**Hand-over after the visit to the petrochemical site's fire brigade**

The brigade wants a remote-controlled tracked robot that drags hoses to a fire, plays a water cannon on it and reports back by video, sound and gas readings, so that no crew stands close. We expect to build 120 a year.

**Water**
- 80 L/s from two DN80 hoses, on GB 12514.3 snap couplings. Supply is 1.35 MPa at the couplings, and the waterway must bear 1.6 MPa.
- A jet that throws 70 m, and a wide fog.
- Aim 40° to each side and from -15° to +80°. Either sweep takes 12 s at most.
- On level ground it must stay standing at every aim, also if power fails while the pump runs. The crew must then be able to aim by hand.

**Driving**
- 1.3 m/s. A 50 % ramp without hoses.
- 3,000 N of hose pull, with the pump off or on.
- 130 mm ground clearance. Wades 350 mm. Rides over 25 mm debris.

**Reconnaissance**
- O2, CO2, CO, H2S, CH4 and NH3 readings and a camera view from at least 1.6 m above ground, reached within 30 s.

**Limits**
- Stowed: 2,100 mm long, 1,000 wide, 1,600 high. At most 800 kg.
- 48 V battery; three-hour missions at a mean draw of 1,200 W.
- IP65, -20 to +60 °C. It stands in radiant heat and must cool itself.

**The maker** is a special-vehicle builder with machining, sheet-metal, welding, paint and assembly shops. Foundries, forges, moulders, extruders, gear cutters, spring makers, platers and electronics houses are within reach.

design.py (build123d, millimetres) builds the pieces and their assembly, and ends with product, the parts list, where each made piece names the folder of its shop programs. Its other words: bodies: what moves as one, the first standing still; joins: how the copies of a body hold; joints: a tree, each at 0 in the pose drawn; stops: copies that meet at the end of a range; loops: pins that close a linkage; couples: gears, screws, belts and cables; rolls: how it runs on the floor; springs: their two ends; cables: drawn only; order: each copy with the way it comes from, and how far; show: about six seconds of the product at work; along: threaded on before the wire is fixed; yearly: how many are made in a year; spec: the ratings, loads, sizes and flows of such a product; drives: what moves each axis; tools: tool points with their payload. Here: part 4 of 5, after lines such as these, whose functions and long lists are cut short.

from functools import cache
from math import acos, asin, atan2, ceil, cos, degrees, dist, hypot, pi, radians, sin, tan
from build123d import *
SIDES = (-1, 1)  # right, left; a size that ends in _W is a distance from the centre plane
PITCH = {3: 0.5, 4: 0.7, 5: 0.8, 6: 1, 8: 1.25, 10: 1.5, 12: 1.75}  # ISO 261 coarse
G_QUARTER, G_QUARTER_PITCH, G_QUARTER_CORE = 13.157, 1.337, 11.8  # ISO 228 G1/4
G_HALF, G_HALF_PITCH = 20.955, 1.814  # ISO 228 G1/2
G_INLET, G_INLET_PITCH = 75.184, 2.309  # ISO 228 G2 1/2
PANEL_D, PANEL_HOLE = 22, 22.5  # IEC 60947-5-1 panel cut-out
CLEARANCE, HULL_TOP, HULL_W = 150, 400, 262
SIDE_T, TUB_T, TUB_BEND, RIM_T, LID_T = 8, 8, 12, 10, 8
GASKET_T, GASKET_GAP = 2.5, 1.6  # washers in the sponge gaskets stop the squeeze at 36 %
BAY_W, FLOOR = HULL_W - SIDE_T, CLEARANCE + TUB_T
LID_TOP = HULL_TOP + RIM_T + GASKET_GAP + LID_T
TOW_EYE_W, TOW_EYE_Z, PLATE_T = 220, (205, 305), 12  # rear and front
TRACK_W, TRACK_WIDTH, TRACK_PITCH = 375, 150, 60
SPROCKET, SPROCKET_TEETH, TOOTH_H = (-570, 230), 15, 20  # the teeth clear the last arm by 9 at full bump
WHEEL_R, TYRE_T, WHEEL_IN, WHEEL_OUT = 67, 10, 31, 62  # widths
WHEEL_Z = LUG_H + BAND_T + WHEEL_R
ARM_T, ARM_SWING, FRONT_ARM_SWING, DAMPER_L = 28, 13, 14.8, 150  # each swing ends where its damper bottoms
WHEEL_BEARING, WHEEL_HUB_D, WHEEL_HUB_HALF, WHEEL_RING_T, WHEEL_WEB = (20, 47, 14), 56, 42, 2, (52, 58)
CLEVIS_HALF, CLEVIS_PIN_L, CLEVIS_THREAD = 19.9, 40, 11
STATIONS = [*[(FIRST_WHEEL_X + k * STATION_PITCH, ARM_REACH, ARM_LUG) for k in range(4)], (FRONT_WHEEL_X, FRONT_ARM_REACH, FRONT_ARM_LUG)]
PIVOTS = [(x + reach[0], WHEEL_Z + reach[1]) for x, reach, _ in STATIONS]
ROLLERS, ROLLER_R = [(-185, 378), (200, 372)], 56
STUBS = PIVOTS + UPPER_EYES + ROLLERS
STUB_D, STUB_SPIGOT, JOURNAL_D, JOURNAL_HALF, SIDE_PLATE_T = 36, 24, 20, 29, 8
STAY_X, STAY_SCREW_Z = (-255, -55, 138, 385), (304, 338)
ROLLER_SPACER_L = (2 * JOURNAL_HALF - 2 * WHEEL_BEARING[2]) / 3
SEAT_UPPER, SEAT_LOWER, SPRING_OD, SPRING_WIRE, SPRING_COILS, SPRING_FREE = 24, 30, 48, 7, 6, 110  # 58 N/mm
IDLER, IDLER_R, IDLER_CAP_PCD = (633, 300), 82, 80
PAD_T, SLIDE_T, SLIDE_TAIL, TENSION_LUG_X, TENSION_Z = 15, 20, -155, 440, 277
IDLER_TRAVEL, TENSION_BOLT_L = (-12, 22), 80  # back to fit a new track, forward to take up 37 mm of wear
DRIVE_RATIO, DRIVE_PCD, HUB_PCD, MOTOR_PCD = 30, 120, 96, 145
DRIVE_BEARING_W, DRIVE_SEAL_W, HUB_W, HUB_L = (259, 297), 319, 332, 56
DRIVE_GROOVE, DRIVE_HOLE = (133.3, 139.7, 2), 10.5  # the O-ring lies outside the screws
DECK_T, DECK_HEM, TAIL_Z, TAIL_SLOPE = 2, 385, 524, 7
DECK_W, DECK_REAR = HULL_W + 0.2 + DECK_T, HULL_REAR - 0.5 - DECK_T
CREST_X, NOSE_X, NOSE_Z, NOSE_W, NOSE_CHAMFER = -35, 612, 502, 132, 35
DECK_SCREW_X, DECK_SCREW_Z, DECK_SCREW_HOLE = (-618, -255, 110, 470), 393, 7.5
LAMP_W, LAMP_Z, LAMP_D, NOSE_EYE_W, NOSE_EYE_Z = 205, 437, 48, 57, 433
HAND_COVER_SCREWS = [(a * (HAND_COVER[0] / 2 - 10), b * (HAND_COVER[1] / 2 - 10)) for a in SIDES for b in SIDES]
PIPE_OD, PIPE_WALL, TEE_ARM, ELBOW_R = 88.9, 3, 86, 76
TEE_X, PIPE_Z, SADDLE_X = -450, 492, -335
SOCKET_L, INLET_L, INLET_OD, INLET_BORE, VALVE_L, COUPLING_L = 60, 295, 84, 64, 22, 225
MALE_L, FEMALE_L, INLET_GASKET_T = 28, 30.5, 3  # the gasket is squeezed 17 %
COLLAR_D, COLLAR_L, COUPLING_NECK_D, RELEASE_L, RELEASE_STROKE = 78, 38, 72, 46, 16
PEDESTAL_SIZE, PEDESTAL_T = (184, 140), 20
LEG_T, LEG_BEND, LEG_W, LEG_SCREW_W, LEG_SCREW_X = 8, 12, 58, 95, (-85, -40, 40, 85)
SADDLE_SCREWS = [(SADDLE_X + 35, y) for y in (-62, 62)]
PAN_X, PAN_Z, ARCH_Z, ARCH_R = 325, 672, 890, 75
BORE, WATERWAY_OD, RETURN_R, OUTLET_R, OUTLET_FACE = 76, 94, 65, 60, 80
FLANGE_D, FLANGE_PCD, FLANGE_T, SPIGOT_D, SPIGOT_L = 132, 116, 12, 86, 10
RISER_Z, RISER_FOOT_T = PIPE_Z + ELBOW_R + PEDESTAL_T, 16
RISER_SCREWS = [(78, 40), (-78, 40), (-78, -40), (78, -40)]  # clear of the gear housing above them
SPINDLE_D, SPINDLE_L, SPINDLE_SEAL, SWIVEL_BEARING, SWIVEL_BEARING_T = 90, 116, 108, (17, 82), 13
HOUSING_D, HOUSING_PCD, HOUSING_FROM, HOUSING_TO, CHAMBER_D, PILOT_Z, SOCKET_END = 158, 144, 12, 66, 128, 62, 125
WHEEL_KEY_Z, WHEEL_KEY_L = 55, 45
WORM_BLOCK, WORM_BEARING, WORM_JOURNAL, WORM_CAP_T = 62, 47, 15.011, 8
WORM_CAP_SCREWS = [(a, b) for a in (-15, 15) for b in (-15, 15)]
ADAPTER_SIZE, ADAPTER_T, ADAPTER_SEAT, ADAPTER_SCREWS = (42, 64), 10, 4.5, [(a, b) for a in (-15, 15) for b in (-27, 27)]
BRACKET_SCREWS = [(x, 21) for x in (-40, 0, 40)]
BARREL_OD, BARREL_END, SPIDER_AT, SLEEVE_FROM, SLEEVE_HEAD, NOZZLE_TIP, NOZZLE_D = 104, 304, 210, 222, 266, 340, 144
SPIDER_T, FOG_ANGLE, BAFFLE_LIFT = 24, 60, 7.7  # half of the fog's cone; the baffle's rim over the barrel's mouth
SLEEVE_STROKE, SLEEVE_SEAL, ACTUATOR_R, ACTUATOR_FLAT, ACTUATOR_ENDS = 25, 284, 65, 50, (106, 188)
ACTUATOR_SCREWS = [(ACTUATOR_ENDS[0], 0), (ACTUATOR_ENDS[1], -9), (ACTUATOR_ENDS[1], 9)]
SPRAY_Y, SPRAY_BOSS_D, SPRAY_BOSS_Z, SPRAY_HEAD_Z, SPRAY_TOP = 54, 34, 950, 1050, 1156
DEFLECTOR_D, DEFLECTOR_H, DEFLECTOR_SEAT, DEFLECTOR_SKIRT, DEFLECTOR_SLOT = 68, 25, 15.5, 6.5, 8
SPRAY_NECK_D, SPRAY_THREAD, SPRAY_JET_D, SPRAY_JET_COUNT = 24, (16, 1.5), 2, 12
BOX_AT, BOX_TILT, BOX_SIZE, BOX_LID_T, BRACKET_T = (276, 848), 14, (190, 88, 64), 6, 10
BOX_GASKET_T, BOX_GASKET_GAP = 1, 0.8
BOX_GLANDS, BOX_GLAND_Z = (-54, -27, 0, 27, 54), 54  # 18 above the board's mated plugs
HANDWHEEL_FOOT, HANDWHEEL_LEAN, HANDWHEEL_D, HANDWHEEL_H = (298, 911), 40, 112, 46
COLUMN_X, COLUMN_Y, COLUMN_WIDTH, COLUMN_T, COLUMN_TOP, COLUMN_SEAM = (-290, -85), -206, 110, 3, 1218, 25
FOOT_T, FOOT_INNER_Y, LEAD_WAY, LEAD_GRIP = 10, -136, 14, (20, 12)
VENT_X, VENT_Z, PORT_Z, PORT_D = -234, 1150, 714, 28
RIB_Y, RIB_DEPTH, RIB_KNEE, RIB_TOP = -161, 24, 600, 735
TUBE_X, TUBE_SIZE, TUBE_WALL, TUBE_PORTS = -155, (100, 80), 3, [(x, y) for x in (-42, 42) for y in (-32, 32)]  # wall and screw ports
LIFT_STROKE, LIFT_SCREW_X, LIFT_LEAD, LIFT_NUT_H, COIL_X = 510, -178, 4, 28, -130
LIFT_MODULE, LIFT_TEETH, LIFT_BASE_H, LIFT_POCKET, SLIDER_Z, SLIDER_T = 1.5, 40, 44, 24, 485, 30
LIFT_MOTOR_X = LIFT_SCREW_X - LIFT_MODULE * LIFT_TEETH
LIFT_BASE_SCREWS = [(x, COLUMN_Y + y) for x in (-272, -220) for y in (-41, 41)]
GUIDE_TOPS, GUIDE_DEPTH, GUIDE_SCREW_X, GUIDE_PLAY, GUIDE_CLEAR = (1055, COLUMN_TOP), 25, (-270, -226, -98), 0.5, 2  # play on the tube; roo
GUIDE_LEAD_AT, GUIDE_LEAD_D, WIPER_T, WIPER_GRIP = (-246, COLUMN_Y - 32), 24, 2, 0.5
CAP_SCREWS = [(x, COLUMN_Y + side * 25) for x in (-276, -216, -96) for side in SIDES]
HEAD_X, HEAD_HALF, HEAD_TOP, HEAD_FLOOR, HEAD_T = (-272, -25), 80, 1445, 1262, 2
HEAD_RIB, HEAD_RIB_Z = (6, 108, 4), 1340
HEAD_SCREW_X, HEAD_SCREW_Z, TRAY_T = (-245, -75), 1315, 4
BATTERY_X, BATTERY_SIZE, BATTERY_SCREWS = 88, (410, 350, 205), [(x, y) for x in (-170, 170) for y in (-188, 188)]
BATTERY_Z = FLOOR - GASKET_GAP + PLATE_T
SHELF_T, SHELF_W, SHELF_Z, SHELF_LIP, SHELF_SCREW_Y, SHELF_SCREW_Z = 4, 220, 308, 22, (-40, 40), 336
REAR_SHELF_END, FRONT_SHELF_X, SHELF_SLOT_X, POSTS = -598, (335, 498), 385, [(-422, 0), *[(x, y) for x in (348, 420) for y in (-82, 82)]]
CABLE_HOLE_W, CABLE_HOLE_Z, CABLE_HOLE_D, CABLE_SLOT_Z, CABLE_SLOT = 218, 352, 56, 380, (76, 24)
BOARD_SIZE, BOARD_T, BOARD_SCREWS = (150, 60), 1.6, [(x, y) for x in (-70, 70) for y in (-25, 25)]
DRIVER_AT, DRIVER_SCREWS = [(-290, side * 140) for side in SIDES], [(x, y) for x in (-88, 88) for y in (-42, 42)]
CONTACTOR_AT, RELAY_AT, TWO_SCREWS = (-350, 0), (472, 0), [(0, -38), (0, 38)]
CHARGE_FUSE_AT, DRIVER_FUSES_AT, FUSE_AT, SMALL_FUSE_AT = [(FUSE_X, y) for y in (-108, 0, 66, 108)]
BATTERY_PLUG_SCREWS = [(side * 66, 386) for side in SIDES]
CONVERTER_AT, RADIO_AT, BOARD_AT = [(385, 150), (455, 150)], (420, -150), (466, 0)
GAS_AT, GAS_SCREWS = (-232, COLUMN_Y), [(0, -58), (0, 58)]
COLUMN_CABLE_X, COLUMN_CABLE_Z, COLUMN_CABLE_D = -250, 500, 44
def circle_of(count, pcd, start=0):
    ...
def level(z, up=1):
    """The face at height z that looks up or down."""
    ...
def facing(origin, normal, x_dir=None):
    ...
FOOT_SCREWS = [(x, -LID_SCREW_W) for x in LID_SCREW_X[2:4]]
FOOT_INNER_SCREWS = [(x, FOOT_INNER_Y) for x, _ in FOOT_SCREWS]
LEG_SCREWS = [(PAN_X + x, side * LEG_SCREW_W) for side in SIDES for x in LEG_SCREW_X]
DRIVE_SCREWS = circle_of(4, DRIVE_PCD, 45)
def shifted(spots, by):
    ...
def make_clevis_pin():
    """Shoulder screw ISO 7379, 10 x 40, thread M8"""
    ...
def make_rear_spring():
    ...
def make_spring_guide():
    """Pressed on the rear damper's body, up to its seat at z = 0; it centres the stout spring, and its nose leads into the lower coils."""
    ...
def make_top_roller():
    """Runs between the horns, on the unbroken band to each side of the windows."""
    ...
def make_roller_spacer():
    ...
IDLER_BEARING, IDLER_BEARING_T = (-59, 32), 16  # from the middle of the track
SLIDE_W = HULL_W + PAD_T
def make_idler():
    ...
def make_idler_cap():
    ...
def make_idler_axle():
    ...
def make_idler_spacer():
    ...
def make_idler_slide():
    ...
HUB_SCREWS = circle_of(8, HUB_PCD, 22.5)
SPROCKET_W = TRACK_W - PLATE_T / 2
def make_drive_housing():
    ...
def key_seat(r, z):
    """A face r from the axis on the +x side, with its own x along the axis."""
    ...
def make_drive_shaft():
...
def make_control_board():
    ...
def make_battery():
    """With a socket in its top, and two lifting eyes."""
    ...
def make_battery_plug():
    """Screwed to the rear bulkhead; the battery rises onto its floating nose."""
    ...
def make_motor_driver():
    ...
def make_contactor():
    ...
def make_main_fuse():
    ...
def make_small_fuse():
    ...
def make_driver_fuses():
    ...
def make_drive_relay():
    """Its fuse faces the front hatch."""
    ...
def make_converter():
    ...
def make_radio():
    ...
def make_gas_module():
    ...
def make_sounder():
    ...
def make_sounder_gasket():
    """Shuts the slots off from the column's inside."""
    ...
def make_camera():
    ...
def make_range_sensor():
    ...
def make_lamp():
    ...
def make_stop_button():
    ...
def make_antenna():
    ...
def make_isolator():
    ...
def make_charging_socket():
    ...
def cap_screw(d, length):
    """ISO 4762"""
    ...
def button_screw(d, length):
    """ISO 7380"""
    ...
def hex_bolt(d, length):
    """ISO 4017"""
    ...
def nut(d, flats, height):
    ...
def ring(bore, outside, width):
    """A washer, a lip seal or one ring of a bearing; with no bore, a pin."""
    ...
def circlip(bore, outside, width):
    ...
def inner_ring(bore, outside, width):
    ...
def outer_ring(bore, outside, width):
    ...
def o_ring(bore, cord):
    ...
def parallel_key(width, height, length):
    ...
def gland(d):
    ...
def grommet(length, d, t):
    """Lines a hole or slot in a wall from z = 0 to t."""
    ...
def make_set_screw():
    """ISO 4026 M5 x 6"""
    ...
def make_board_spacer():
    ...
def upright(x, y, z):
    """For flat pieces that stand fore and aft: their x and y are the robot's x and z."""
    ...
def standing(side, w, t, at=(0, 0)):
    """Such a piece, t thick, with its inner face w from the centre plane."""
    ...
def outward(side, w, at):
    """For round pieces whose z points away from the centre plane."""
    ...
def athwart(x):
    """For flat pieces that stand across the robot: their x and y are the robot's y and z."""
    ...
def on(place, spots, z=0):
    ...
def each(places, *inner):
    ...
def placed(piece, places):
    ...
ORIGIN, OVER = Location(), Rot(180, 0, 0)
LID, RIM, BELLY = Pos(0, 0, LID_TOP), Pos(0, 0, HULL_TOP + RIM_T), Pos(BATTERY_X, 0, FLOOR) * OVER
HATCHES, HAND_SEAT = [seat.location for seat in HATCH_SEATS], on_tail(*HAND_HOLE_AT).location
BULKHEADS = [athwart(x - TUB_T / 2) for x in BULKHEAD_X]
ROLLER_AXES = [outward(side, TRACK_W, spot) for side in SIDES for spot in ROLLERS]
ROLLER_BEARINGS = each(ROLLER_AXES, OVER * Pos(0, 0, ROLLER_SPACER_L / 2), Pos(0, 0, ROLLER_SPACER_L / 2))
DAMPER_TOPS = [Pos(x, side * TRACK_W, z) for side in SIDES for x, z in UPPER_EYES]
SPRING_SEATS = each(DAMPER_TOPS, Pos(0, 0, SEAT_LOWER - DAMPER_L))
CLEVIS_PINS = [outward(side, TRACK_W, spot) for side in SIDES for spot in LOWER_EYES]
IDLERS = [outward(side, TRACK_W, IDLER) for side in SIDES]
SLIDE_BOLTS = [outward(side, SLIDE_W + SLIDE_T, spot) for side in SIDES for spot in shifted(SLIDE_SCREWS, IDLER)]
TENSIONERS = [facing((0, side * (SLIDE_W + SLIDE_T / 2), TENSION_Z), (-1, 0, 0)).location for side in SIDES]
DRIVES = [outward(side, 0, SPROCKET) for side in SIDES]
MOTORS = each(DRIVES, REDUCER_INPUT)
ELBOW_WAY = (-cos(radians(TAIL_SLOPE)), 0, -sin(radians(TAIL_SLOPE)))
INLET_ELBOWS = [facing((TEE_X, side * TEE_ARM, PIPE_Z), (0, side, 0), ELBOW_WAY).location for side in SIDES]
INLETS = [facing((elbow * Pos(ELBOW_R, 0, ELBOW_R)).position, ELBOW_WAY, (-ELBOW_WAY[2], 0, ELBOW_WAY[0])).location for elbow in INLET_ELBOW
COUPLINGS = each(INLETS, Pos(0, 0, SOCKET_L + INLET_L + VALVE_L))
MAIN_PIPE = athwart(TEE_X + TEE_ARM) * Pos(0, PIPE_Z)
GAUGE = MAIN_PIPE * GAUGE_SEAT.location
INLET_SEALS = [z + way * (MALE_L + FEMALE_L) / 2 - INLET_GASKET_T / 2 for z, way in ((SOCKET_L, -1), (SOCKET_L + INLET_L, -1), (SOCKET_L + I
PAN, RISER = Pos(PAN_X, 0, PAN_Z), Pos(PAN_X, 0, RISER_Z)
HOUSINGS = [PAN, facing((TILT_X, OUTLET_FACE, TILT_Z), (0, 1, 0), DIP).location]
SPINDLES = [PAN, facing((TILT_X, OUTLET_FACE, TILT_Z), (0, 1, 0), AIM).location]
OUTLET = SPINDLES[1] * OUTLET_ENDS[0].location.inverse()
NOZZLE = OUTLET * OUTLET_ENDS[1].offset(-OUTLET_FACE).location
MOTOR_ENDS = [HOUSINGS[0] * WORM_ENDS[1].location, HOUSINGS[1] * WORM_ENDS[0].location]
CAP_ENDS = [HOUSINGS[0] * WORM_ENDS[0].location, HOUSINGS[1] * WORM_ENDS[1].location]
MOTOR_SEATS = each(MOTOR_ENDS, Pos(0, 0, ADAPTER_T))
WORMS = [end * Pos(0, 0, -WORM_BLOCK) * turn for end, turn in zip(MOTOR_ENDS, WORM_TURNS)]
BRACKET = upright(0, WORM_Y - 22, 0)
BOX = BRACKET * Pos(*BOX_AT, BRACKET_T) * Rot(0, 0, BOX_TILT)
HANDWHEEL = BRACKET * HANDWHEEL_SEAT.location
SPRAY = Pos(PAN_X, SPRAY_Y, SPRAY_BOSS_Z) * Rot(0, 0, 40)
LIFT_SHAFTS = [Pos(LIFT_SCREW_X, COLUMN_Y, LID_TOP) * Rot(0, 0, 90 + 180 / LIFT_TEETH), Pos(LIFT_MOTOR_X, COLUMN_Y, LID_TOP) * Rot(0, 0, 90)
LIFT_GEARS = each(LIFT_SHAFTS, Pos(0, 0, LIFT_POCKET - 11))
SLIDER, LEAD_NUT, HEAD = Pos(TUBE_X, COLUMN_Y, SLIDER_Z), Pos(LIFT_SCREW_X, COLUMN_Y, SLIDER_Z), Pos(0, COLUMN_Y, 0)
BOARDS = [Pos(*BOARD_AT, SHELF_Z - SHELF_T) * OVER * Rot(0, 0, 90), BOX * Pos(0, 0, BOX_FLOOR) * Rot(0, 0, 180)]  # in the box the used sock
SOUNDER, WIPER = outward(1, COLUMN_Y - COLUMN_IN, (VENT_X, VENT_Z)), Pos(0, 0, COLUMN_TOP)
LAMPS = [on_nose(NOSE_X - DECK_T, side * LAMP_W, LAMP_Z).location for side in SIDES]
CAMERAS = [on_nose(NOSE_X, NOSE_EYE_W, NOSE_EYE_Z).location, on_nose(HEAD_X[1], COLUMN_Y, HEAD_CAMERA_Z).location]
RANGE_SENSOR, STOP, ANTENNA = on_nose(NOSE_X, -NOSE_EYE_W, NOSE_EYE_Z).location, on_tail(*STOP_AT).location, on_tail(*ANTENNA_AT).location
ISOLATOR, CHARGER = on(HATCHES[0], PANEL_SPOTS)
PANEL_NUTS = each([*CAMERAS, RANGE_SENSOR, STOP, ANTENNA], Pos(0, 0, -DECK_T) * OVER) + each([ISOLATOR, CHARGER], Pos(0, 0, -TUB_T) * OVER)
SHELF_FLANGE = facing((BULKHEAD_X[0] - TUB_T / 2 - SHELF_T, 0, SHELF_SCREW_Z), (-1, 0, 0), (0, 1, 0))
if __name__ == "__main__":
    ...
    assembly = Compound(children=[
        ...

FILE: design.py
        *placed(make_rear_spring(), SPRING_SEATS[::5]),  # Rear spring
        *placed(make_spring_guide(), each(DAMPER_TOPS[::5], Pos(0, 0, -SEAT_UPPER))),  # Spring guide
        *placed(make_clevis_pin(), each(CLEVIS_PINS, Pos(0, 0, CLEVIS_HALF))),  # Clevis pin
        *placed(nut(8, 13, 9.2), each(CLEVIS_PINS, OVER * Pos(0, 0, CLEVIS_PIN_L - CLEVIS_HALF))),  # Clevis nut
        *placed(make_top_roller(), ROLLER_AXES),  # Top roller
        *placed(inner_ring(*WHEEL_BEARING), ROLLER_BEARINGS),  # Roller bearing inner ring
        *placed(outer_ring(*WHEEL_BEARING), ROLLER_BEARINGS),  # Roller bearing outer ring
        *placed(make_roller_spacer(), each(ROLLER_AXES, *[Pos(0, 0, k * (ROLLER_SPACER_L + WHEEL_BEARING[2]) - JOURNAL_HALF) for k in range(3)])),  # Roller spacer
        *placed(make_idler_slide(), [standing(side, SLIDE_W, SLIDE_T, IDLER) for side in SIDES]),  # Idler slide
        *placed(make_idler_axle(), IDLERS),  # Idler axle
        *placed(make_idler(), IDLERS),  # Idler
        *placed(inner_ring(30, 62, IDLER_BEARING_T), each(IDLERS, *[Pos(0, 0, z) for z in IDLER_BEARING])),  # Idler bearing inner ring
        *placed(outer_ring(30, 62, IDLER_BEARING_T), each(IDLERS, *[Pos(0, 0, z) for z in IDLER_BEARING])),  # Idler bearing outer ring
        *placed(make_idler_spacer(), each(IDLERS, Pos(0, 0, IDLER_BEARING[0] + IDLER_BEARING_T))),  # Idler spacer
        *placed(ring(13, 35, 5), each(IDLERS, Pos(0, 0, IDLER_BEARING[1] + IDLER_BEARING_T))),  # Idler washer
        *placed(hex_bolt(12, 25), each(IDLERS, Pos(0, 0, IDLER_BEARING[1] + IDLER_BEARING_T + 5))),  # Idler bolt
        *placed(make_idler_cap(), each(IDLERS, Pos(0, 0, WHEEL_OUT))),  # Idler cap
        *placed(button_screw(6, 16), each(IDLERS, *on(ORIGIN, circle_of(4, IDLER_CAP_PCD, 45), WHEEL_OUT + 6))),  # Idler cap screw
        *placed(ring(13, 24, 2.5), SLIDE_BOLTS),  # Slide washer
        *placed(hex_bolt(12, 35), each(SLIDE_BOLTS, Pos(0, 0, 2.5))),  # Slide bolt
        *placed(hex_bolt(12, TENSION_BOLT_L), each(TENSIONERS, Pos(0, 0, TENSION_BOLT_L - IDLER[0] - SLIDE_TAIL))),  # Tension bolt
        *placed(nut(12, 18, 10.8), each(TENSIONERS, Pos(0, 0, -TENSION_LUG_X))),  # Tension lock nut

        *placed(make_reducer_case(), DRIVES),  # Reducer case
        *placed(make_reducer_output(), DRIVES),  # Reducer output
        *placed(make_reducer_input(), MOTORS),  # Reducer input
        *placed(make_drive_motor(), MOTORS),  # Track motor
        *placed(make_drive_motor_shaft(), MOTORS),  # Track motor shaft
        *placed(cap_screw(8, 25), each(MOTORS, *on(ORIGIN, MOTOR_SCREWS, 12))),  # Track motor screw
        *placed(make_drive_housing(), DRIVES),  # Drive housing
        *placed(o_ring(134, 2.5), each(DRIVES, Pos(0, 0, HULL_W + DRIVE_GROOVE[2] / 2))),  # Drive housing O-ring
        *placed(ring(10.7, 16, 1.5), each(DRIVES, *on(ORIGIN, DRIVE_SCREWS, HULL_W + 12))),  # Drive housing sealing washer
        *placed(cap_screw(10, 35), each(DRIVES, *on(ORIGIN, DRIVE_SCREWS, HULL_W + 13.5))),  # Drive housing screw
        *placed(make_drive_shaft(), DRIVES),  # Drive shaft
        *placed(inner_ring(40, 80, 18), each(DRIVES, *[Pos(0, 0, w) for w in DRIVE_BEARING_W])),  # Drive bearing inner ring
        *placed(outer_ring(40, 80, 18), each(DRIVES, *[Pos(0, 0, w) for w in DRIVE_BEARING_W])),  # Drive bearing outer ring
        *placed(ring(40, 62, 8), each(DRIVES, Pos(0, 0, DRIVE_SEAL_W))),  # Drive shaft seal
        *placed(make_sprocket_hub(), DRIVES),  # Sprocket hub
        *placed(make_sprocket(), each(DRIVES, Pos(0, 0, SPROCKET_W))),  # Sprocket
        *placed(hex_bolt(10, 25), each(DRIVES, *on(ORIGIN, HUB_SCREWS, SPROCKET_W + PLATE_T))),  # Sprocket bolt
        *placed(ring(13.5, 44, 4), each(DRIVES, Pos(0, 0, HUB_W + HUB_L))),  # Hub washer
        *placed(hex_bolt(12, 25), each(DRIVES, Pos(0, 0, HUB_W + HUB_L + 4))),  # Hub bolt

        Pos(BATTERY_X, 0, BATTERY_Z) * make_battery(),  # Battery-1
        *placed(cap_screw(8, 16), on(Pos(BATTERY_X, 0, BATTERY_Z + 6), BATTERY_SCREWS)),  # Battery screw
        make_battery_plug(),  # Battery plug-1
        *placed(cap_screw(6, 20), on(BULKHEADS[0], BATTERY_PLUG_SCREWS, TUB_T + 10)),  # Battery plug screw
        make_rear_shelf(),  # Rear shelf-1
        make_front_shelf(),  # Front shelf-1
        SHELF_SLOT * grommet(*CABLE_SLOT, SHELF_T),  # Shelf grommet-1
        *placed(cap_screw(6, 12), on(SHELF_FLANGE, [(y, 0) for y in SHELF_SCREW_Y]) + on(ORIGIN, POSTS, SHELF_Z)),  # Shelf screw
        *placed(make_motor_driver(), on(ORIGIN, DRIVER_AT, SHELF_Z)),  # Motor driver
        Pos(*CONTACTOR_AT, SHELF_Z) * make_contactor(),  # Contactor-1
        Pos(*FUSE_AT, SHELF_Z) * make_main_fuse(),  # Main fuse-1
        Pos(*DRIVER_FUSES_AT, SHELF_Z) * make_driver_fuses(),  # Driver fuse box-1
        Pos(*SMALL_FUSE_AT, SHELF_Z) * make_small_fuse(),  # Converter fuse-1
        Pos(*CHARGE_FUSE_AT, SHELF_Z) * make_small_fuse(),  # Charge fuse-1
        Pos(*RELAY_AT, SHELF_Z) * make_drive_relay(),  # Drive relay-1
        Pos(*CONVERTER_AT[0], SHELF_Z) * make_converter(),  # Converter 24 V-1
        Pos(*CONVERTER_AT[1], SHELF_Z) * make_converter(),  # Converter 12 V-1
        Pos(*RADIO_AT, SHELF_Z) * make_radio(),  # Radio-1
        *placed(cap_screw(4, 10), on(ORIGIN, DRIVER_FEET + SWITCHGEAR_FEET + MODULE_FEET, SHELF_Z + 4) + on(Pos(*GAS_AT, HEAD_FLOOR + TRAY_T + 4), GAS_SCREWS)),  # Unit screw
        *placed(make_board_spacer(), each(BOARDS, *on(ORIGIN, BOARD_SCREWS))),  # Board spacer
        *placed(make_control_board(), each(BOARDS, Pos(0, 0, BOARD_LIFT))),  # Control board
        *placed(cap_screw(3, 6), each(BOARDS, *on(ORIGIN, BOARD_SCREWS, BOARD_LIFT + BOARD_T))),  # Board screw
        ISOLATOR * make_isolator(),  # Isolator switch-1
        CHARGER * make_charging_socket(),  # Charging socket-1

        Pos(TEE_X, 0, PIPE_Z) * make_weld_tee(),  # Pipe tee-1
        *placed(make_weld_elbow(), [*INLET_ELBOWS, facing((PAN_X - ELBOW_R, 0, PIPE_Z), (1, 0, 0), (0, 0, 1)).location]),  # Pipe elbow
        MAIN_PIPE * make_main_pipe(),  # Main pipe-1
        GAUGE * make_gauge_socket(),  # Gauge socket-1
        GAUGE * make_pressure_transmitter(),  # Pressure transmitter-1
        *placed(make_inlet_socket(), INLETS),  # Inlet socket
        Pos(PAN_X, 0, RISER_Z - PEDESTAL_T) * make_pedestal_plate(),  # Pedestal plate-1
        *placed(make_pedestal_leg(), [Pos(PAN_X, 0, LID_TOP) * Rot(0, 0, turn) for turn in (180, 0)]),  # Pedestal leg
        Pos(SADDLE_X, 0, LID_TOP) * make_pipe_saddle(),  # Pipe saddle-1
        *placed(cap_screw(8, 16), on(LID, LEG_SCREWS + SADDLE_SCREWS, LEG_T)),  # Manifold screw
        *placed(ring(65, 75, INLET_GASKET_T), [inlet * Pos(0, 0, z) for z in INLET_SEALS for inlet in INLETS]),  # Inlet gasket
        *placed(make_inlet_pipe(), each(INLETS, Pos(0, 0, SOCKET_L))),  # Inlet pipe
        *placed(make_drain_valve(), [*each(INLETS, Pos(0, 0, SOCKET_L) * DRAIN_SEAT.location), OUTLET * OUTLET_DRAIN.location]),  # Drain valve
        *placed(make_check_valve(), each(COUPLINGS, OVER)),  # Check valve
        *placed(make_hose_coupling(), COUPLINGS),  # Hose coupling
        *placed(make_release_ring(), each(COUPLINGS, Pos(0, 0, RELEASE_AT))),  # Release ring

        make_deck_top(),  # Deck top-1
        make_right_deck_side(),  # Right deck side-1
        make_left_deck_side(),  # Left deck side-1
        make_right_deck_flank(),  # Right deck flank-1
        make_left_deck_flank(),  # Left deck flank-1
        *placed(make_lamp_panel(), each([athwart(NOSE_X - 1.5 * DECK_T)], Rot(0, 180, 0), ORIGIN)),  # Lamp panel
        make_deck_hood(),  # Deck hood-1
        HAND_SEAT * make_hand_cover(),  # Hand cover-1
        *placed(nut(5, 9, 4), each(on(HAND_SEAT, HAND_COVER_SCREWS, -DECK_T), OVER)),  # Hand cover nut
        *placed(button_screw(5, 10), on(HAND_SEAT, HAND_COVER_SCREWS, DECK_T)),  # Hand cover screw
        *placed(button_screw(6, 10), [outward(side, DECK_W, (x, DECK_SCREW_Z)) for side in SIDES for x in DECK_SCREW_X]),  # Deck screw
        *placed(make_lamp(), LAMPS),  # Lamp
        *placed(nut(LAMP_D, 55, 6), each(LAMPS, Pos(0, 0, -DECK_T) * OVER)),  # Lamp nut
        *placed(make_camera(), CAMERAS),  # Camera
        RANGE_SENSOR * make_range_sensor(),  # Range sensor-1
        STOP * make_stop_button(),  # Emergency stop button-1
        ANTENNA * make_antenna(),  # Antenna-1

        *placed(nut(PANEL_D, 27, 5), PANEL_NUTS),  # Panel nut

        RISER * make_riser(),  # Riser-1
        *placed(cap_screw(10, 35), on(RISER, RISER_SCREWS, RISER_FOOT_T)),  # Riser screw
        *placed(o_ring(82, 2.5), each([*SPINDLES, RISER, NOZZLE * Pos(0, 0, OUTLET_FACE)], Pos(0, 0, SPIGOT_SEAL))),  # Spigot O-ring
        *placed(make_spindle(), SPINDLES),  # Spindle
        *placed(ring(0, 6, 18), each(SPINDLES, Pos(*SPINDLE_DOWEL, -9))),  # Spindle dowel
        *placed(cap_screw(6, 20), each(SPINDLES, *[Pos(*spot, -FLANGE_T) * OVER for spot in SPINDLE_SCREWS])),  # Spindle screw
        *placed(o_ring(89, 3.5), each(SPINDLES, Pos(0, 0, SPINDLE_SEAL))),  # Swivel O-ring
        *placed(inner_ring(90, 115, SWIVEL_BEARING_T), each(SPINDLES, *[Pos(0, 0, z) for z in SWIVEL_BEARING])),  # Swivel bearing inner ring
        *placed(outer_ring(90, 115, SWIVEL_BEARING_T), each(SPINDLES, *[Pos(0, 0, z) for z in SWIVEL_BEARING])),  # Swivel bearing outer ring
        *placed(circlip(86.5, 97, 3), each(SPINDLES, Pos(0, 0, SWIVEL_CLIP))),  # Spindle circlip
        *placed(parallel_key(8, 5, WHEEL_KEY_L), each(SPINDLES, key_seat(SPINDLE_D / 2 - 3, WHEEL_KEY_Z))),  # Worm wheel key
        *placed(make_worm_wheel(), SPINDLES),  # Worm wheel
        *placed(make_stop_collar(), SPINDLES),  # Stop collar
        *placed(make_gear_housing(), HOUSINGS),  # Gear housing
        *placed(cap_screw(6, 65), each(HOUSINGS, *[Pos(*spot, HOUSING_FROM) * OVER for spot in HOUSING_SCREWS])),  # Gear housing screw
        *placed(make_worm(), WORMS),  # Worm
        *placed(inner_ring(15, 32, 9), each(WORMS, Pos(0, 0, WORM_BEARING), OVER * Pos(0, 0, WORM_BEARING))),  # Worm bearing inner ring
        *placed(outer_ring(15, 32, 9), each(WORMS, Pos(0, 0, WORM_BEARING), OVER * Pos(0, 0, WORM_BEARING))),  # Worm bearing outer ring
        *placed(make_worm_cap(), CAP_ENDS),  # Worm cap
        *placed(ring(13, 22, 5), each(CAP_ENDS, Pos(0, 0, WORM_CAP_T - 6))),  # Worm seal
        *placed(make_motor_adapter(), MOTOR_ENDS),  # Motor adapter
        *placed(make_monitor_motor(), MOTOR_SEATS),  # Monitor motor
        *placed(make_monitor_motor_shaft(), each(WORMS, Pos(0, 0, WORM_BLOCK))),  # Monitor motor shaft
        *placed(cap_screw(4, 16), each(MOTOR_SEATS, *on(ORIGIN, WORM_CAP_SCREWS, -ADAPTER_SEAT)) + each(CAP_ENDS, *on(ORIGIN, WORM_CAP_SCREWS, WORM_CAP_T))),  # Worm end screw
        *placed(cap_screw(4, 16), each(MOTOR_SEATS, *on(ORIGIN, ADAPTER_SCREWS, WORM_CAP_T))),  # Monitor motor screw
        PAN * ARCH_SOCKET.location.inverse() * make_riser_elbow(),  # Riser elbow-1
        HOUSINGS[1] * RETURN_SOCKET.location.inverse() * make_return_bend(),  # Return bend-1
        OUTLET * make_outlet_elbow(),  # Outlet elbow-1
        NOZZLE * make_barrel(),  # Barrel-1
        *placed(cap_screw(6, 25), on(NOZZLE, BARREL_SCREWS, OUTLET_FACE + FLANGE_T)),  # Barrel screw
        NOZZLE * Pos(0, 0, SPIDER_AT) * make_spider(),  # Spider-1
        NOZZLE * Pos(0, 0, SPIDER_AT + SPIDER_T) * circlip(72, 83.5, 2.5),  # Spider circlip-1
        NOZZLE * make_baffle(),  # Baffle-1
        NOZZLE * Pos(0, 0, SLEEVE_SEAL) * o_ring(94.4, 3.5),  # Sleeve O-ring-1
        NOZZLE * make_pattern_sleeve(),  # Pattern sleeve-1
        NOZZLE * make_sleeve_actuator(),  # Sleeve actuator-1
        NOZZLE * make_sleeve_actuator_rod(),  # Sleeve actuator rod-1
        *placed(cap_screw(4, 10), on(NOZZLE * ACTUATOR_SEAT.location, ACTUATOR_SCREWS, 4)),  # Actuator screw
        SPRAY * make_spray_valve(),  # Spray valve-1
        SPRAY * make_valve_coil(),  # Spray valve coil-1
        SPRAY * COIL_SEAT.offset(32).location * nut(10, 16, 5),  # Coil nut-1
        Pos(PAN_X, SPRAY_Y, SPRAY_HEAD_Z) * make_spray_head(),  # Spray head-1
        Pos(PAN_X, SPRAY_Y, SPRAY_HEAD_Z + DEFLECTOR_Z) * make_spray_deflector(),  # Spray deflector-1
        BRACKET * make_box_bracket(),  # Box bracket-1
        *placed(cap_screw(6, 20), on(PAN * HOUSING_FLAT.location, BRACKET_SCREWS, BRACKET_T)),  # Bracket screw
        BOX * make_driver_box(),  # Driver box-1
        *placed(ring(5.7, 9, 1), on(BOX, BOX_BACK_SCREWS, BOX_SCREW_SEAT)),  # Driver box sealing washer
        *placed(cap_screw(5, 16), on(BOX, BOX_BACK_SCREWS, BOX_SCREW_SEAT + 1)),  # Driver box screw
        BOX * Pos(0, 0, BOX_SIZE[2] + (BOX_GASKET_GAP - BOX_GASKET_T) / 2) * make_driver_box_gasket(),  # Driver box gasket-1
        BOX * Pos(0, 0, BOX_SIZE[2] + BOX_GASKET_GAP) * make_driver_box_lid(),  # Driver box lid-1
        *placed(cap_screw(4, 16), on(BOX, BOX_LID_SCREWS, BOX_SIZE[2] + BOX_GASKET_GAP + BOX_LID_T)),  # Box lid screw
        *placed(gland(12), on(BOX * BOX_UNDERSIDE.location, [(x, 0) for x in BOX_GLANDS])),  # Box gland
        HANDWHEEL * make_handwheel(),  # Handwheel-1
        HANDWHEEL * Pos(0, 0, HANDWHEEL_H - 6) * make_thumb_screw(),  # Handwheel screw-1

        LID * make_column_foot(),  # Column foot-1
        make_outer_column(),  # Outer column-1
        make_inner_column(),  # Inner column-1
        upright(COLUMN_CABLE_X, COLUMN_Y + COLUMN_WIDTH / 2, COLUMN_CABLE_Z) * grommet(0, COLUMN_CABLE_D, COLUMN_T),  # Column grommet-1
        upright(COLUMN_X[1], RIB_Y, 0) * make_column_rib(),  # Column rib-1
        *placed(cap_screw(8, 30), on(LID, FOOT_SCREWS, FOOT_T)),  # Column rim screw
        *placed(cap_screw(8, 20), on(LID, FOOT_INNER_SCREWS, FOOT_T)),  # Column screw
        on_nose(COLUMN_X[1], COLUMN_Y, PORT_Z).location * make_port_plug(),  # Port plug-1
        SOUNDER * Pos(0, 0, (BOX_GASKET_GAP - BOX_GASKET_T) / 2) * make_sounder_gasket(),  # Sounder gasket-1
        SOUNDER * Pos(0, 0, BOX_GASKET_GAP) * make_sounder(),  # Sounder-1
        *placed(button_screw(4, 10), on(column_wall(-1), shifted(SOUNDER_SCREWS, (VENT_X, VENT_Z)))),  # Sounder screw
        LID * make_lift_base(),  # Lift base-1
        LID * Pos(COIL_X, COLUMN_Y, LIFT_BASE_H - LEAD_GRIP[1]) * ring(5, LEAD_GRIP[0] + 0.6, LEAD_GRIP[1]),  # Lead grip-1
        *placed(cap_screw(8, 50), on(LID, LIFT_BASE_SCREWS, LIFT_BASE_H - 2)),  # Lift base screw
        *placed(inner_ring(12, 28, 8), each(LIFT_SHAFTS[:1], Pos(0, 0, LIFT_BASE_H - 16), Pos(0, 0, LIFT_BASE_H - 8))),  # Lift bearing inner ring
        *placed(outer_ring(12, 28, 8), each(LIFT_SHAFTS[:1], Pos(0, 0, LIFT_BASE_H - 16), Pos(0, 0, LIFT_BASE_H - 8))),  # Lift bearing outer ring
        LIFT_SHAFTS[0] * make_lead_screw(),  # Lead screw-1
        LEAD_NUT * make_lead_nut(),  # Lead nut-1
        LIFT_SHAFTS[0] * Pos(0, 0, LEAD_SCREW_TOP) * ring(6.6, 22, 2),  # Lift stop washer-1
        LIFT_SHAFTS[0] * Pos(0, 0, LEAD_SCREW_TOP + 2) * cap_screw(6, 12),  # Lift stop screw-1
        *placed(cap_screw(5, 20), [LEAD_NUT * Pos(*spot, -8) * OVER for spot in LIFT_NUT_SCREWS]),  # Lead nut screw
        Pos(LIFT_MOTOR_X, COLUMN_Y, LID_TOP + LIFT_BASE_H) * make_lift_motor(),  # Lift motor-1
        LIFT_SHAFTS[1] * make_lift_motor_shaft(),  # Lift motor shaft-1
        *placed(cap_screw(4, 20), [LIFT_SHAFTS[1] * Pos(*spot, LIFT_POCKET + 5) * OVER for spot in LIFT_MOTOR_SCREWS]),  # Lift motor screw
        *placed(make_lift_gear(), LIFT_GEARS),  # Lift gear
        *placed(make_set_screw(), each(LIFT_GEARS, key_seat(10.5, -5.5))),  # Gear set screw
        SLIDER * make_lift_slider(),  # Lift slider-1
        SLIDER * Pos(0, 0, SLIDER_T) * make_lift_tube(),  # Lift tube-1
        *placed(ring(6.6, 9.08, SLIDER_T - 7), on(SLIDER, TUBE_PORTS, 7)),  # Slider sleeve
        *placed(cap_screw(6, 35), [SLIDER * Pos(*spot, 7) * OVER for spot in TUBE_PORTS]),  # Slider screw
        *placed(make_lift_guide(), [Pos(0, 0, z) for z in GUIDE_TOPS]),  # Lift guide
        *placed(button_screw(5, 16), [outward(1, COLUMN_Y + COLUMN_WIDTH / 2, spot) for spot in GUIDE_SCREWS]),  # Guide screw
        WIPER * Pos(0, 0, (GASKET_GAP - WIPER_T) / 2) * make_lift_wiper(),  # Lift wiper-1
        WIPER * Pos(0, 0, GASKET_GAP) * make_column_cap(),  # Column cap-1
        *placed(button_screw(4, 16), on(WIPER, CAP_SCREWS, GASKET_GAP + COLUMN_T)),  # Column cap screw
        HEAD * make_head_tray(),  # Head tray-1
        *placed(cap_screw(6, 16), on(Pos(TUBE_X, COLUMN_Y, HEAD_FLOOR + TRAY_T), TUBE_PORTS)),  # Tray screw
        Pos(*GAS_AT, HEAD_FLOOR + TRAY_T) * make_gas_module(),  # Gas sensor module-1
        HEAD * make_head_hood(),  # Head hood-1
        HEAD * Pos(HEAD_X[1], 0, HEAD_RIB_Z) * make_head_rib(),  # Head rib-1
        *placed(make_head_cheek(), [HEAD * standing(side, HEAD_HALF - HEAD_T, HEAD_T) for side in SIDES]),  # Head cheek
        *placed(button_screw(4, 8), [HEAD * outward(side, HEAD_HALF, (x, HEAD_SCREW_Z)) for side in SIDES for x in HEAD_SCREW_X]),  # Head screw
    ])


# ---------------------------------------------------------------- product

S355, STAINLESS, SHEET, ALU, CAST, ACETAL = "structural steel S355", "stainless steel 304", "steel DC01", "aluminium 6061-T6", "aluminium A356", "acetal (POM)"
YELLOW, BLACK, ANODISED, ZINC = "#f0ad00 paint", "#17171a paint", "#141418 anodised", "zinc steel"
MADE = [
    (S355, BLACK, "Hull tub, Hull side, Bulkhead, Hull rim, Battery rail, Shelf post, Tow eye, Ballast plate, Stay, Tensioner pad, Tensioner lug, Lid, Rear hatch, Belly frame, Belly hatch, Side plate, Swing arm, Front arm, "
                  "Damper clevis, Road wheel, Wheel hub, Top roller, Idler slide, Idler axle, Idler, Idler cap, Drive housing"),
    (STAINLESS, BLACK, "Stub"),
    ("steel C45", BLACK, "Sprocket hub"),
    (S355, ZINC, "Idler spacer, Roller spacer"),
    ("steel C45", "blackened steel", "Wheel axle"),
    ("steel C45", ZINC, "Lift gear"),
    ("wear steel 450 HB", BLACK, "Sprocket"),
    ("alloy steel 42CrMo4", "blackened steel", "Drive shaft, Worm"),
    ("spring steel", BLACK, "Damper spring, Rear spring"),
    ("phosphor bronze", "bronze", "Arm bush"),
    ("rubber NR", "black rubber", "Tyre"),
    ("foam", "black rubber", "Lid gasket, Hatch gasket, Belly gasket"),  # firm closed-cell EPDM sponge, ASTM D1056 2A3
    ("rubber EPDM", "black rubber", "Driver box gasket, Sounder gasket, Lift wiper"),
    (ACETAL, "black plastic", "Lift slider, Lift guide"),
    ("galvanised steel DX51D", ZINC, "Rear shelf, Front shelf"),
    ("FR4", "green", "Control board"),
    (STAINLESS, "stainless steel", "Main pipe, Inlet socket, Pedestal plate, Pedestal leg, Pipe saddle, Spindle"),
    (SHEET, YELLOW, "Deck top, Right deck side, Left deck side, Deck hood, Hand cover, Outer column, Inner column, Column rib, Column cap, Head hood, Head cheek"),
    (S355, YELLOW, "Column foot, Head rib"),
    (SHEET, BLACK, "Right deck flank, Left deck flank, Lamp panel"),  # coated with the welded cover, then masked and blacked
    (SHEET, BLACK, "Head tray"),
    (CAST, YELLOW, "Riser elbow, Return bend, Outlet elbow"),
    (ALU, YELLOW, "Riser"),
    (ALU, ANODISED, "Inlet pipe, Gear housing, Stop collar, Worm cap, Motor adapter, Barrel, Spider, Baffle, Pattern sleeve, Spray head, Spray deflector, Box bracket, Driver box, Handwheel, Lift base"),
    (ALU, "#46464c paint", "Driver box lid"),
    ("aluminium 6063-T6", ANODISED, "Lift tube"),
    (ACETAL, "black plastic", "Spring guide"),
]
STANDARD = {
    "ISO4762 M3x6": "Board screw", "ISO4762 M4x10": "Unit screw, Actuator screw", "ISO4762 M4x16": "Worm end screw, Monitor motor screw, Box lid screw", "ISO4762 M4x20": "Lift motor screw",
    "ISO4762 M5x16": "Driver box screw", "ISO4762 M5x20": "Lead nut screw", "ISO10642 M6x16": "Belly screw",
    "ISO4762 M6x12": "Shelf screw, Lift stop screw", "ISO4762 M6x16": "Tray screw", "ISO4762 M6x20": "Spindle screw, Bracket screw, Stay screw, Battery plug screw",
    "ISO4762 M6x25": "Barrel screw", "ISO4762 M6x35": "Slider screw", "ISO4762 M6x65": "Gear housing screw",
    "ISO4762 M8x16": "Battery screw, Manifold screw", "ISO4762 M8x20": "Lid screw, Column screw", "ISO4762 M8x25": "Wheel screw, Track motor screw", "ISO4762 M8x30": "Column rim screw",
    "ISO4762 M8x50": "Lift base screw", "ISO4762 M10x35": "Drive housing screw, Riser screw",
    "ISO7380 M4x8": "Head screw", "ISO7380 M4x10": "Sounder screw", "ISO7380 M4x16": "Column cap screw", "ISO7380 M5x10": "Hand cover screw", "ISO7380 M5x16": "Guide screw",
    "ISO7380 M6x10": "Deck screw", "ISO7380 M6x16": "Idler cap screw, Hatch screw",
    "ISO4017 M10x25": "Side plate bolt, Sprocket bolt", "ISO4017 M12x25": "Idler bolt, Hub bolt", "ISO4017 M12x35": "Slide bolt", f"ISO4017 M12x{TENSION_BOLT_L}": "Tension bolt",
    "ISO7040 M8": "Clevis nut", "ISO4032 M12": "Tension lock nut", "ISO4035 M10": "Coil nut", "ISO7089 M6": "Hatch stop washer, Belly stop washer", "ISO7089 M8": "Lid stop washer", "ISO7089 M12": "Slide washer",
    "ISO4026 M5x6": "Gear set screw", "ISO2338 6x18": "Spindle dowel",
    "ORING 134x2.5": "Drive housing O-ring", "ORING 82x2.5": "Spigot O-ring", "ORING 89x3.5": "Swivel O-ring", "ORING 94.4x3.5": "Sleeve O-ring",
    "GLAND M12": "Box gland",
}


def thread(male, d, face, spots, depth, pitch=None):
    """Threads that run from a face into the piece, or along its shank."""
    return [{"male": male, "d": d, "pitch": pitch or PITCH[d], "from": tuple(face.from_local_coords((x, y, 0))), "to": tuple(face.from_local_coords((x, y, -depth)))} for x, y in spots]


def axial(male, d, pitch, z0, z1):
    return [{"male": male, "d": d, "pitch": pitch, "from": [0, 0, z0], "to": [0, 0, z1]}]


def unit(name, finish, material, grams=None, threads=None):
    return {"bought": name, "finish": finish, "material": material, **({"grams": grams} if grams else {}), **({"threads": threads} if threads else {})}


PANEL_THREAD = axial(True, PANEL_D, 1.5, 0, -16)
DAMPER = "oil damper with spring seat, PTFE-lined eye 20, rod end M10, 27 mm stroke"
SEALED_6204, WORM_THRUST = "ball bearing 6204-2RS 20 x 47 x 14", "angular contact ball bearing 7002 AC 15 x 32 x 9"
FOUR_POINT = "sealed four-point contact ball bearing 90 x 115 x 13, static ratings 22 kN radial and 45 kN axial"
COUPLING = "fire hose snap coupling GB 12514.3 DN80, male half with release ring, G2 1/2 socket, 25 bar"
REDUCER = "right-angle planetary reducer, 120 frame, 30:1, 700 N m peak, hollow output splined to JIS D 2001 37.5 x 28 x 1.25"
TRACK_MOTOR = "brushless servo motor 48 V 3 kW 3000 rpm 9.5 N m, 130 frame, with encoder and 16 N m brake"
MONITOR_MOTOR = "planetary gear motor 24 V 60 W, 90 rpm 4.7 N m, with multi-turn absolute CAN encoder, IP67"
LIFT_MOTOR = "planetary gear motor 24 V 40 W, 300 rpm 1 N m, with multi-turn absolute CAN encoder, IP65"
ACTUATOR = "linear screw actuator 24 V 12 W, 500 N, 25 mm stroke, with potentiometer and end switches, IP67"
LEAD_SCREW, SEALED_6001 = "stainless lead screw Tr16x4 with flanged bronze nut", "stainless ball bearing S6001-2RS 12 x 28 x 8"
BOUGHT = {
    "Track": unit("rubber track 150 x 60 x 54 with steel cores", "black rubber", "rubber", 28000),
    "Damper body": unit(DAMPER, BLACK, "steel", 520), "Damper rod": unit(DAMPER, "chrome", "steel", 70, axial(True, 10, PITCH[10], SEAT_LOWER, SEAT_LOWER - CLEVIS_THREAD)),
    "Clevis pin": unit("shoulder screw ISO 7379 10 x 40", "zinc flake steel", "alloy steel 42CrMo4", None, axial(True, 8, PITCH[8], -CLEVIS_PIN_L, -CLEVIS_PIN_L - 13)),
    "Bump stop": unit("bump stop 12 x 28 x 10", "black rubber", "rubber NR"), "Lug bush": unit("PTFE-lined bronze bush 10 x 12 x 25", "bronze", "phosphor bronze"),
    "Pivot seal": unit("wiper seal 20 x 26 x 4", "black rubber", "rubber NBR", 2), "Wheel support ring": unit("support ring DIN 988 20 x 28 x 2", "stainless steel", STAINLESS),
    "Grease nipple": unit("grease nipple DIN 71412 A M6", "stainless steel", STAINLESS, None, axial(True, 6, PITCH[6], 0, -5.5)),
    **{f"{name} bearing {part} ring": unit(SEALED_6204, "steel", "steel", grams) for name in ("Wheel", "Roller") for part, grams in (("inner", 36), ("outer", 70))},
    "Worm bearing inner ring": unit(WORM_THRUST, "steel", "steel", 10), "Worm bearing outer ring": unit(WORM_THRUST, "steel", "steel", 20),
    "Worm wheel": unit("throated worm wheel, module 2, 60 teeth, for a right-hand worm of 24, bore 90 with keyway", "bronze", "phosphor bronze"),
    "Idler bearing inner ring": unit("ball bearing 6206-2RS 30 x 62 x 16", "steel", "steel", 65), "Idler bearing outer ring": unit("ball bearing 6206-2RS 30 x 62 x 16", "steel", "steel", 135),
    "Reducer case": unit(REDUCER, "dark grey paint", "steel", 16800, thread(False, 10, level(BAY_W), DRIVE_SCREWS, 18) + thread(False, 8, REDUCER_INPUT, MOTOR_SCREWS, 15)),
    "Reducer output": unit(REDUCER, "steel", "steel", 1500), "Reducer input": unit(REDUCER, "steel", "steel", 500),
    "Track motor": unit(TRACK_MOTOR, BLACK, "aluminium", 14500), "Track motor shaft": unit(TRACK_MOTOR, "steel", "steel", 820),
    "Drive bearing inner ring": unit("ball bearing 6208-2RS 40 x 80 x 18", "steel", "steel", 120), "Drive bearing outer ring": unit("ball bearing 6208-2RS 40 x 80 x 18", "steel", "steel", 250),
    "Swivel bearing inner ring": unit(FOUR_POINT, "steel", "steel", 110), "Swivel bearing outer ring": unit(FOUR_POINT, "steel", "steel", 170),
    "Drive shaft seal": unit("double lip shaft seal 40 x 62 x 8", "black rubber", "rubber NBR", 30), "Worm seal": unit("lip shaft seal 13 x 22 x 5", "black rubber", "rubber NBR", 3),
    "Worm wheel key": unit("parallel key DIN 6885-3 8 x 5 x 45", "steel", "steel"),
    "Spindle circlip": unit("circlip DIN 471 90 x 3", "stainless steel", "stainless spring steel 301") | {"flexible": True},
    "Spider circlip": unit("circlip DIN 472 80 x 2.5", "stainless steel", "stainless spring steel 301") | {"flexible": True},
    "Slider sleeve": unit("compression limiter 6.6 x 9 x 23", ZINC, "steel"),
    "Lift stop washer": unit("extra large washer ISO 7094 M6", ZINC, "steel"),
    "Idler washer": unit("heavy washer DIN 6340 M12", ZINC, "steel"), "Hub washer": unit("extra large washer ISO 7094 M12", ZINC, "steel"),
    "Handwheel screw": unit("knurled thumb screw DIN 653 M5 x 35", "stainless steel", STAINLESS, None, axial(True, 5, PITCH[5], 0, -35)),
    **{name: unit("panel socket M16 x 1.5 with its keyed plug, IP67", "nickel", "brass", 35, axial(True, 16, 1.5, 0, -8)) for name in ("Lid socket", "Panel socket")},
    "Hand cover nut": unit("weld nut DIN 929 M5", "steel", "steel", None, axial(False, 5, PITCH[5], 0, 4)),
    "Gland nut": unit("gland lock nut M16 x 1.5", "nickel", "brass", None, axial(False, 16, 1.5, 0, 4)),
    "Panel nut": unit("panel nut M22 x 1.5", "nickel", "brass", None, axial(False, PANEL_D, 1.5, 0, 5)),
    "Lamp nut": unit("panel nut M48 x 1.5", "black plastic", "PA6", None, axial(False, LAMP_D, 1.5, 0, 6)),
    "Board spacer": unit("hex spacer M3 x 8, male and female", "nickel", "brass", None, axial(True, 3, 0.5, 0, -5) + axial(False, 3, 0.5, BOARD_LIFT, BOARD_LIFT - 6)),
    "Drive housing sealing washer": unit("bonded seal washer 10.7 x 16 x 1.5", ZINC, "steel"), "Driver box sealing washer": unit("bonded seal washer 5.7 x 9 x 1", ZINC, "steel"),
    "Inlet gasket": unit("flat gasket G2 1/2, 65 x 75 x 3", "black rubber", "rubber EPDM"),
    "Bulkhead grommet": unit("grommet for a 56 hole in an 8 wall", "black rubber", "rubber EPDM"), "Column grommet": unit("grommet for a 44 hole in a 3 wall", "black rubber", "rubber EPDM"),
    "Slot grommet": unit("grommet strip for an 8 wall", "black rubber", "rubber EPDM"), "Shelf grommet": unit("grommet strip for a 4 wall", "black rubber", "rubber EPDM"),
    "Lead grip": unit("split strain relief grommet 20 for a lead of 5", "black rubber", "rubber EPDM"),
    "Port plug": unit("blanking plug 28", "black rubber", "rubber EPDM"),
    "Battery": unit("lithium iron phosphate battery 48 V 100 Ah in a flameproof case, with protection board, thermistors, lifting eyes and a keyed 350 A socket", "dark blue paint", "steel", 62000),
    "Battery plug": unit("keyed blind-mate plug 48 V 350 A, floating by 3 mm, with charging contacts", "black plastic", "PA6", 400),
    "Motor driver": unit("brushless motor driver 48 V, 80 A, 200 A peak, CAN, with precharge and brake output", "aluminium", "aluminium", 1500),
    "Contactor": unit("DC contactor 48 V 400 A, coil 24 V 2 W", "black plastic", "PA6", 450),
    "Main fuse": unit("fuse 250 A 80 V in its holder", "black plastic", "PA6", 200), "Converter fuse": unit("fuse 20 A 80 V in its holder", "black plastic", "PA6", 50),
    "Driver fuse box": unit("fuse box with two fuses 100 A 80 V", "black plastic", "PA6", 260), "Charge fuse": unit("fuse 40 A 80 V in its holder", "black plastic", "PA6", 50),
    "Drive relay": unit("force-guided relay 24 V 20 A, coil 24 V 1 W, on a terminal base with a 10 A fuse", "grey plastic", "PA6", 140),
    "Converter 24 V": unit("fused DC converter 48 V to 24 V 360 W", "aluminium", "aluminium", 450), "Converter 12 V": unit("fused DC converter 48 V to 12 V 120 W", "aluminium", "aluminium", 400),
    "Radio": unit("902-928 MHz data and video radio with encoder and microphone input, 12 V 15 W, external antenna", "aluminium", "aluminium", 450),
    "Isolator switch": unit("battery isolator switch 48 V 300 A, with sealed shaft and panel gasket, IP67", "red plastic", "PA6", 200, PANEL_THREAD),
    "Charging socket": unit("capped charging socket 48 V 30 A, IP67", "nickel", "brass", 110, PANEL_THREAD),
    "Lamp": unit("LED lamp 24 V 10 W, IP67", "#d8dce0 plastic", "aluminium", 160, axial(True, LAMP_D, 1.5, 0, -16)),
    "Camera": unit("bullet camera with window, 12 V 3 W, IP67", "stainless steel", STAINLESS, 120, PANEL_THREAD),
    "Range sensor": unit("ultrasonic range sensor 24 V 1 W, IP67", "black plastic", "PA6", 60, PANEL_THREAD),
    "Emergency stop button": unit("emergency stop button 22 mm, 24 V 5 A, IP67", "red plastic", "PA6", 70, PANEL_THREAD),
    "Antenna": unit("whip antenna 915 MHz", "black rubber", "PA6", 45, PANEL_THREAD),
    "Sounder": unit("alarm sounder with microphone, 24 V 3 W, IP67", "black plastic", "ABS", 110, thread(False, 4, level(0, -1), SOUNDER_SCREWS, 10)),
    "Gas sensor module": unit("six-gas sensor module O2 CO2 CO H2S CH4 NH3 behind PTFE membranes, 12 V 3 W, two M12 Ethernet ports, IP65", "grey plastic", "ABS", 650),
    "Pipe tee": unit("weld tee EN 10253 88.9 x 3", "stainless steel", STAINLESS), "Pipe elbow": unit("short-radius weld elbow EN 10253 88.9 x 3", "stainless steel", STAINLESS),
    "Check valve": unit("full-bore dual-flap check valve G2 1/2, Kv 150, 16 bar", "stainless steel", STAINLESS, 1100, axial(True, G_INLET, G_INLET_PITCH, -5, -MALE_L) + axial(True, G_INLET, G_INLET_PITCH, VALVE_L + 5, VALVE_L + MALE_L)),
    "Hose coupling": unit(COUPLING, ANODISED, "aluminium", None, axial(False, G_INLET, G_INLET_PITCH, 0, 25)), "Release ring": unit(COUPLING, ANODISED, "aluminium"),
    "Drain valve": unit("automatic drain valve G1/4, opens under 0.3 bar, 25 bar", "stainless steel", STAINLESS, 35, axial(True, G_QUARTER, G_QUARTER_PITCH, 0, -9)),
    "Gauge socket": unit("weld socket G1/4", "stainless steel", STAINLESS, None, axial(False, G_QUARTER, G_QUARTER_PITCH, 0, -15)),
    "Pressure transmitter": unit("pressure transmitter G1/4, 0 to 25 bar, 24 V, output 1 to 10 V, IP67", "stainless steel", STAINLESS, 90, axial(True, G_QUARTER, G_QUARTER_PITCH, 0, -12)),
    "Monitor motor": unit(MONITOR_MOTOR, BLACK, "aluminium", 950), "Monitor motor shaft": unit(MONITOR_MOTOR, "steel", "steel", 90),
    "Sleeve actuator": unit(ACTUATOR, BLACK, "aluminium", 260), "Sleeve actuator rod": unit(ACTUATOR, "stainless steel", STAINLESS, 60, thread(True, 6, level(SLEEVE_HEAD + 10), [(ACTUATOR_R, 0)], 10)),

    "Spray valve": unit("solenoid valve body G1/2, 16 bar", "stainless steel", STAINLESS, 420, thread(True, 10, COIL_SEAT.offset(39), [(0, 0)], 8) + axial(True, G_HALF, G_HALF_PITCH, 0, -12)
                        + axial(True, G_HALF, G_HALF_PITCH, SPRAY_HEAD_Z - SPRAY_BOSS_Z, SPRAY_HEAD_Z - SPRAY_BOSS_Z + 12)),
    "Spray valve coil": unit("valve coil 24 V 8 W, IP65", "black plastic", "PA6", 160),
    "Lift motor": unit(LIFT_MOTOR, "dark grey paint", "steel", 750, thread(False, 4, level(0, -1), LIFT_MOTOR_SCREWS, 8)), "Lift motor shaft": unit(LIFT_MOTOR, "steel", "steel", 60),
    "Lift bearing inner ring": unit(SEALED_6001, "stainless steel", "stainless steel 420", 8), "Lift bearing outer ring": unit(SEALED_6001, "stainless steel", "stainless steel 420", 14),
    "Lead screw": unit(LEAD_SCREW, "stainless steel", STAINLESS, None, axial(False, 6, PITCH[6], LEAD_SCREW_TOP, LEAD_SCREW_TOP - 14)), "Lead nut": unit(LEAD_SCREW, "bronze", "phosphor bronze"),
}
PIECES = {name: {"folder": name.lower().replace(" ", "_"), "material": material, "finish": finish} for material, finish, names in MADE for name in names.split(", ")}
PIECES |= {name: {"bought": part, **({"finish": "zinc flake steel"} if " M" in part and "ISO" in part else {})} for part, names in STANDARD.items() for name in names.split(", ")} | BOUGHT
PIECES["Front hatch"] = PIECES["Rear hatch"].copy()
PIECES["Outlet elbow"]["threads"] = thread(False, G_QUARTER, OUTLET_DRAIN, [(0, 0)], 14, G_QUARTER_PITCH)
PIECES["Inlet socket"]["threads"] = axial(False, G_INLET, G_INLET_PITCH, SOCKET_L, SOCKET_L - 25)
PIECES["Inlet pipe"]["threads"] = axial(True, G_INLET, G_INLET_PITCH, -5, -MALE_L) + axial(False, G_INLET, G_INLET_PITCH, INLET_L, INLET_L - 25)
PIECES["Inlet pipe"]["threads"] += thread(False, G_QUARTER, DRAIN_SEAT, [(0, 0)], (INLET_OD - INLET_BORE) / 2, G_QUARTER_PITCH)
PIECES["Spray head"]["threads"] = axial(True, *SPRAY_THREAD, DEFLECTOR_Z + DEFLECTOR_H, DEFLECTOR_Z + DEFLECTOR_SEAT + 3.15) + axial(False, G_HALF, G_HALF_PITCH, 0, 16)
PIECES["Spray deflector"]["threads"] = axial(False, *SPRAY_THREAD, DEFLECTOR_H, DEFLECTOR_SEAT)
PIECES["Spider"]["threads"] = axial(False, 12, PITCH[12], SPIDER_T, 0)
PIECES["Baffle"]["threads"] = axial(True, 12, PITCH[12], SPIDER_AT + SPIDER_T - 4, SPIDER_AT)


def lot(names, index=0, count=1):
    """Names of copies: of each piece named, lot number index, count copies to a lot."""
    return [f"{name}-{index * count + k + 1}" for name in names.split(", ") for k in range(count)]


def joined(how, *pairs):
    """Joins each copy on the left of a pair to its fellow on the right, or to the only one there."""
    return [[a, b, how] for left, right in pairs for a, b in zip(left, right * len(left) if len(right) == 1 else right)]


def put(copies, way=None, travel=60, **more):
    return {"put": copies, **({"from": tuple(way), "travel": travel} if way is not None else {}), **more}


def aside(name, steps, way=None, travel=60, **more):
    """A group that is built aside and then put in."""
    return [{"group": name, "steps": steps}, put(["@" + name], way, travel, **more)]


def way_of(place, local=(0, 0, 1)):
    return Vector(tuple(round(v, 6) for v in (place * Pos(*local)).position - place.position))


X, Y, Z = Vector(1, 0, 0), Vector(0, 1, 0), Vector(0, 0, 1)
SPRINGS = [copy for s in range(2) for copy in lot("Rear spring", s) + lot("Damper spring", s, 4)]  # by station
SPRING_GUIDES = [lot("Spring guide", s) if k == 0 else [] for s in range(2) for k in range(len(STATIONS))]
HANDS = list(enumerate(zip(SIDES, ("right", "left"))))
bodies, joints, couples, loops, springs, stops, joins = {"frame": ["Hull tub-1"]}, [], [], [], [], [], []


def hinge(name, parent, copies, at, axis, **more):
    bodies[name] = copies
    joints.append({"name": name, "type": "hinge", "on": parent, "moves": name, "at": tuple(at), "axis": tuple(axis), **more})


def slide(name, parent, copies, at, axis, **more):
    hinge(name, parent, copies, at, axis, type="slide", **more)


for s, (side, hand) in HANDS:
    y = side * TRACK_W
    hinge(f"{hand} track", "frame", lot("Reducer output, Drive shaft, Sprocket hub, Sprocket, Hub washer, Hub bolt", s) + lot("Drive bearing inner ring", s, 2) + lot("Sprocket bolt", s, 8), (SPROCKET[0], y, SPROCKET[1]), Y)
    hinge(f"{hand} rotor", "frame", lot("Reducer input, Track motor shaft", s), MOTORS[s].position, X)
    couples.append({"follows": f"{hand} rotor", "drive": f"{hand} track", "ratio": side * DRIVE_RATIO, "between": lot("Reducer input, Reducer output", s), "unit": True})
    hinge(f"{hand} idler", "frame", lot("Idler, Idler cap", s) + lot("Idler bearing outer ring", s, 2) + lot("Idler cap screw", s, 4), (IDLER[0], y, IDLER[1]), Y)
    couples.append({"follows": f"{hand} idler", "drive": f"{hand} track", "between": lot("Idler, Sprocket", s), "belt": f"Track-{s + 1}"})
    for k, (x, z) in enumerate(ROLLERS):
        hinge(f"{hand} top roller {k + 1}", "frame", lot("Top roller", 2 * s + k) + lot("Roller bearing outer ring", 2 * s + k, 2), (x, y, z), Y)
        joins += joined("press", (lot("Roller bearing outer ring", 2 * s + k, 2), lot("Top roller", 2 * s + k)))
    slide(f"{hand} release ring", "frame", lot("Release ring", s), COUPLINGS[s].position, ELBOW_WAY, range=[0, RELEASE_STROKE], holds_by="hand")
    stops += [{"joint": f"{hand} release ring", "at": at, "between": lot("Release ring, Hose coupling", s)} for at in (0, RELEASE_STROKE)]
    for k, (wheel_x, _, _) in enumerate(STATIONS):
        n, arm_body, wheel, damper, rod = 5 * s + k, *(f"{hand} {part} {k + 1}" for part in ("arm", "road wheel", "damper", "damper rod"))
        the_arm = lot("Swing arm", 4 * s + k) if k < 4 else lot("Front arm", s)
        hinge(arm_body, "frame", the_arm + lot("Wheel hub, Lug bush, Grease nipple", n) + lot("Arm bush, Pivot seal, Wheel bearing outer ring", n, 2), (PIVOTS[k][0], y, PIVOTS[k][1]), Y, range=[0, ARM_SWING if k < 4 else FRONT_ARM_SWING])
        hinge(wheel, arm_body, lot("Wheel axle", n) + lot("Wheel bearing inner ring, Wheel support ring, Road wheel, Tyre, Wheel screw", n, 2), (wheel_x, y, WHEEL_Z), Y)
        top = DAMPER_TOPS[n].position
        hinge(damper, "frame", lot("Damper body", n) + SPRING_GUIDES[n], top, Y)
        slide(rod, damper, lot("Damper rod, Bump stop, Damper clevis, Clevis pin, Clevis nut", n), top, Z)
        loops.append({"between": [rod, arm_body], "at": tuple(CLEVIS_PINS[n].position), "axis": tuple(Y)})
        springs.append({"copy": SPRINGS[n], "from": [damper, tuple(top - Z * SEAT_UPPER)], "to": [rod, tuple(top - Z * (DAMPER_L - SEAT_LOWER))]})
        joins += joined("press", (lot("Arm bush", n, 2) + lot("Wheel hub, Lug bush", n), the_arm), (lot("Pivot seal", n, 2), lot("Arm bush", n, 2)), (lot("Bump stop", n), lot("Damper rod", n)),
                        (SPRING_GUIDES[n], lot("Damper body", n)), (lot("Wheel bearing outer ring", n, 2), lot("Wheel hub", n)), (lot("Wheel bearing inner ring", n, 2), lot("Wheel axle", n)))
    joins += joined("weld", (lot("Stub", s, len(STUBS)) + lot("Stay", s, len(STAY_X)) + lot("Tensioner pad, Tensioner lug", s) + lot("Hull tub, Hull rim") + lot("Bulkhead", 0, 2), lot("Hull side", s)), (lot("Idler axle", s), lot("Idler slide", s)))
    joins += joined("press", (lot("Idler bearing outer ring", s, 2), lot("Idler", s)), (lot("Drive bearing inner ring", s, 2), lot("Drive shaft", s)), (lot("Drive shaft seal", s) + lot("Drive bearing outer ring", s, 2), lot("Drive housing", s)))
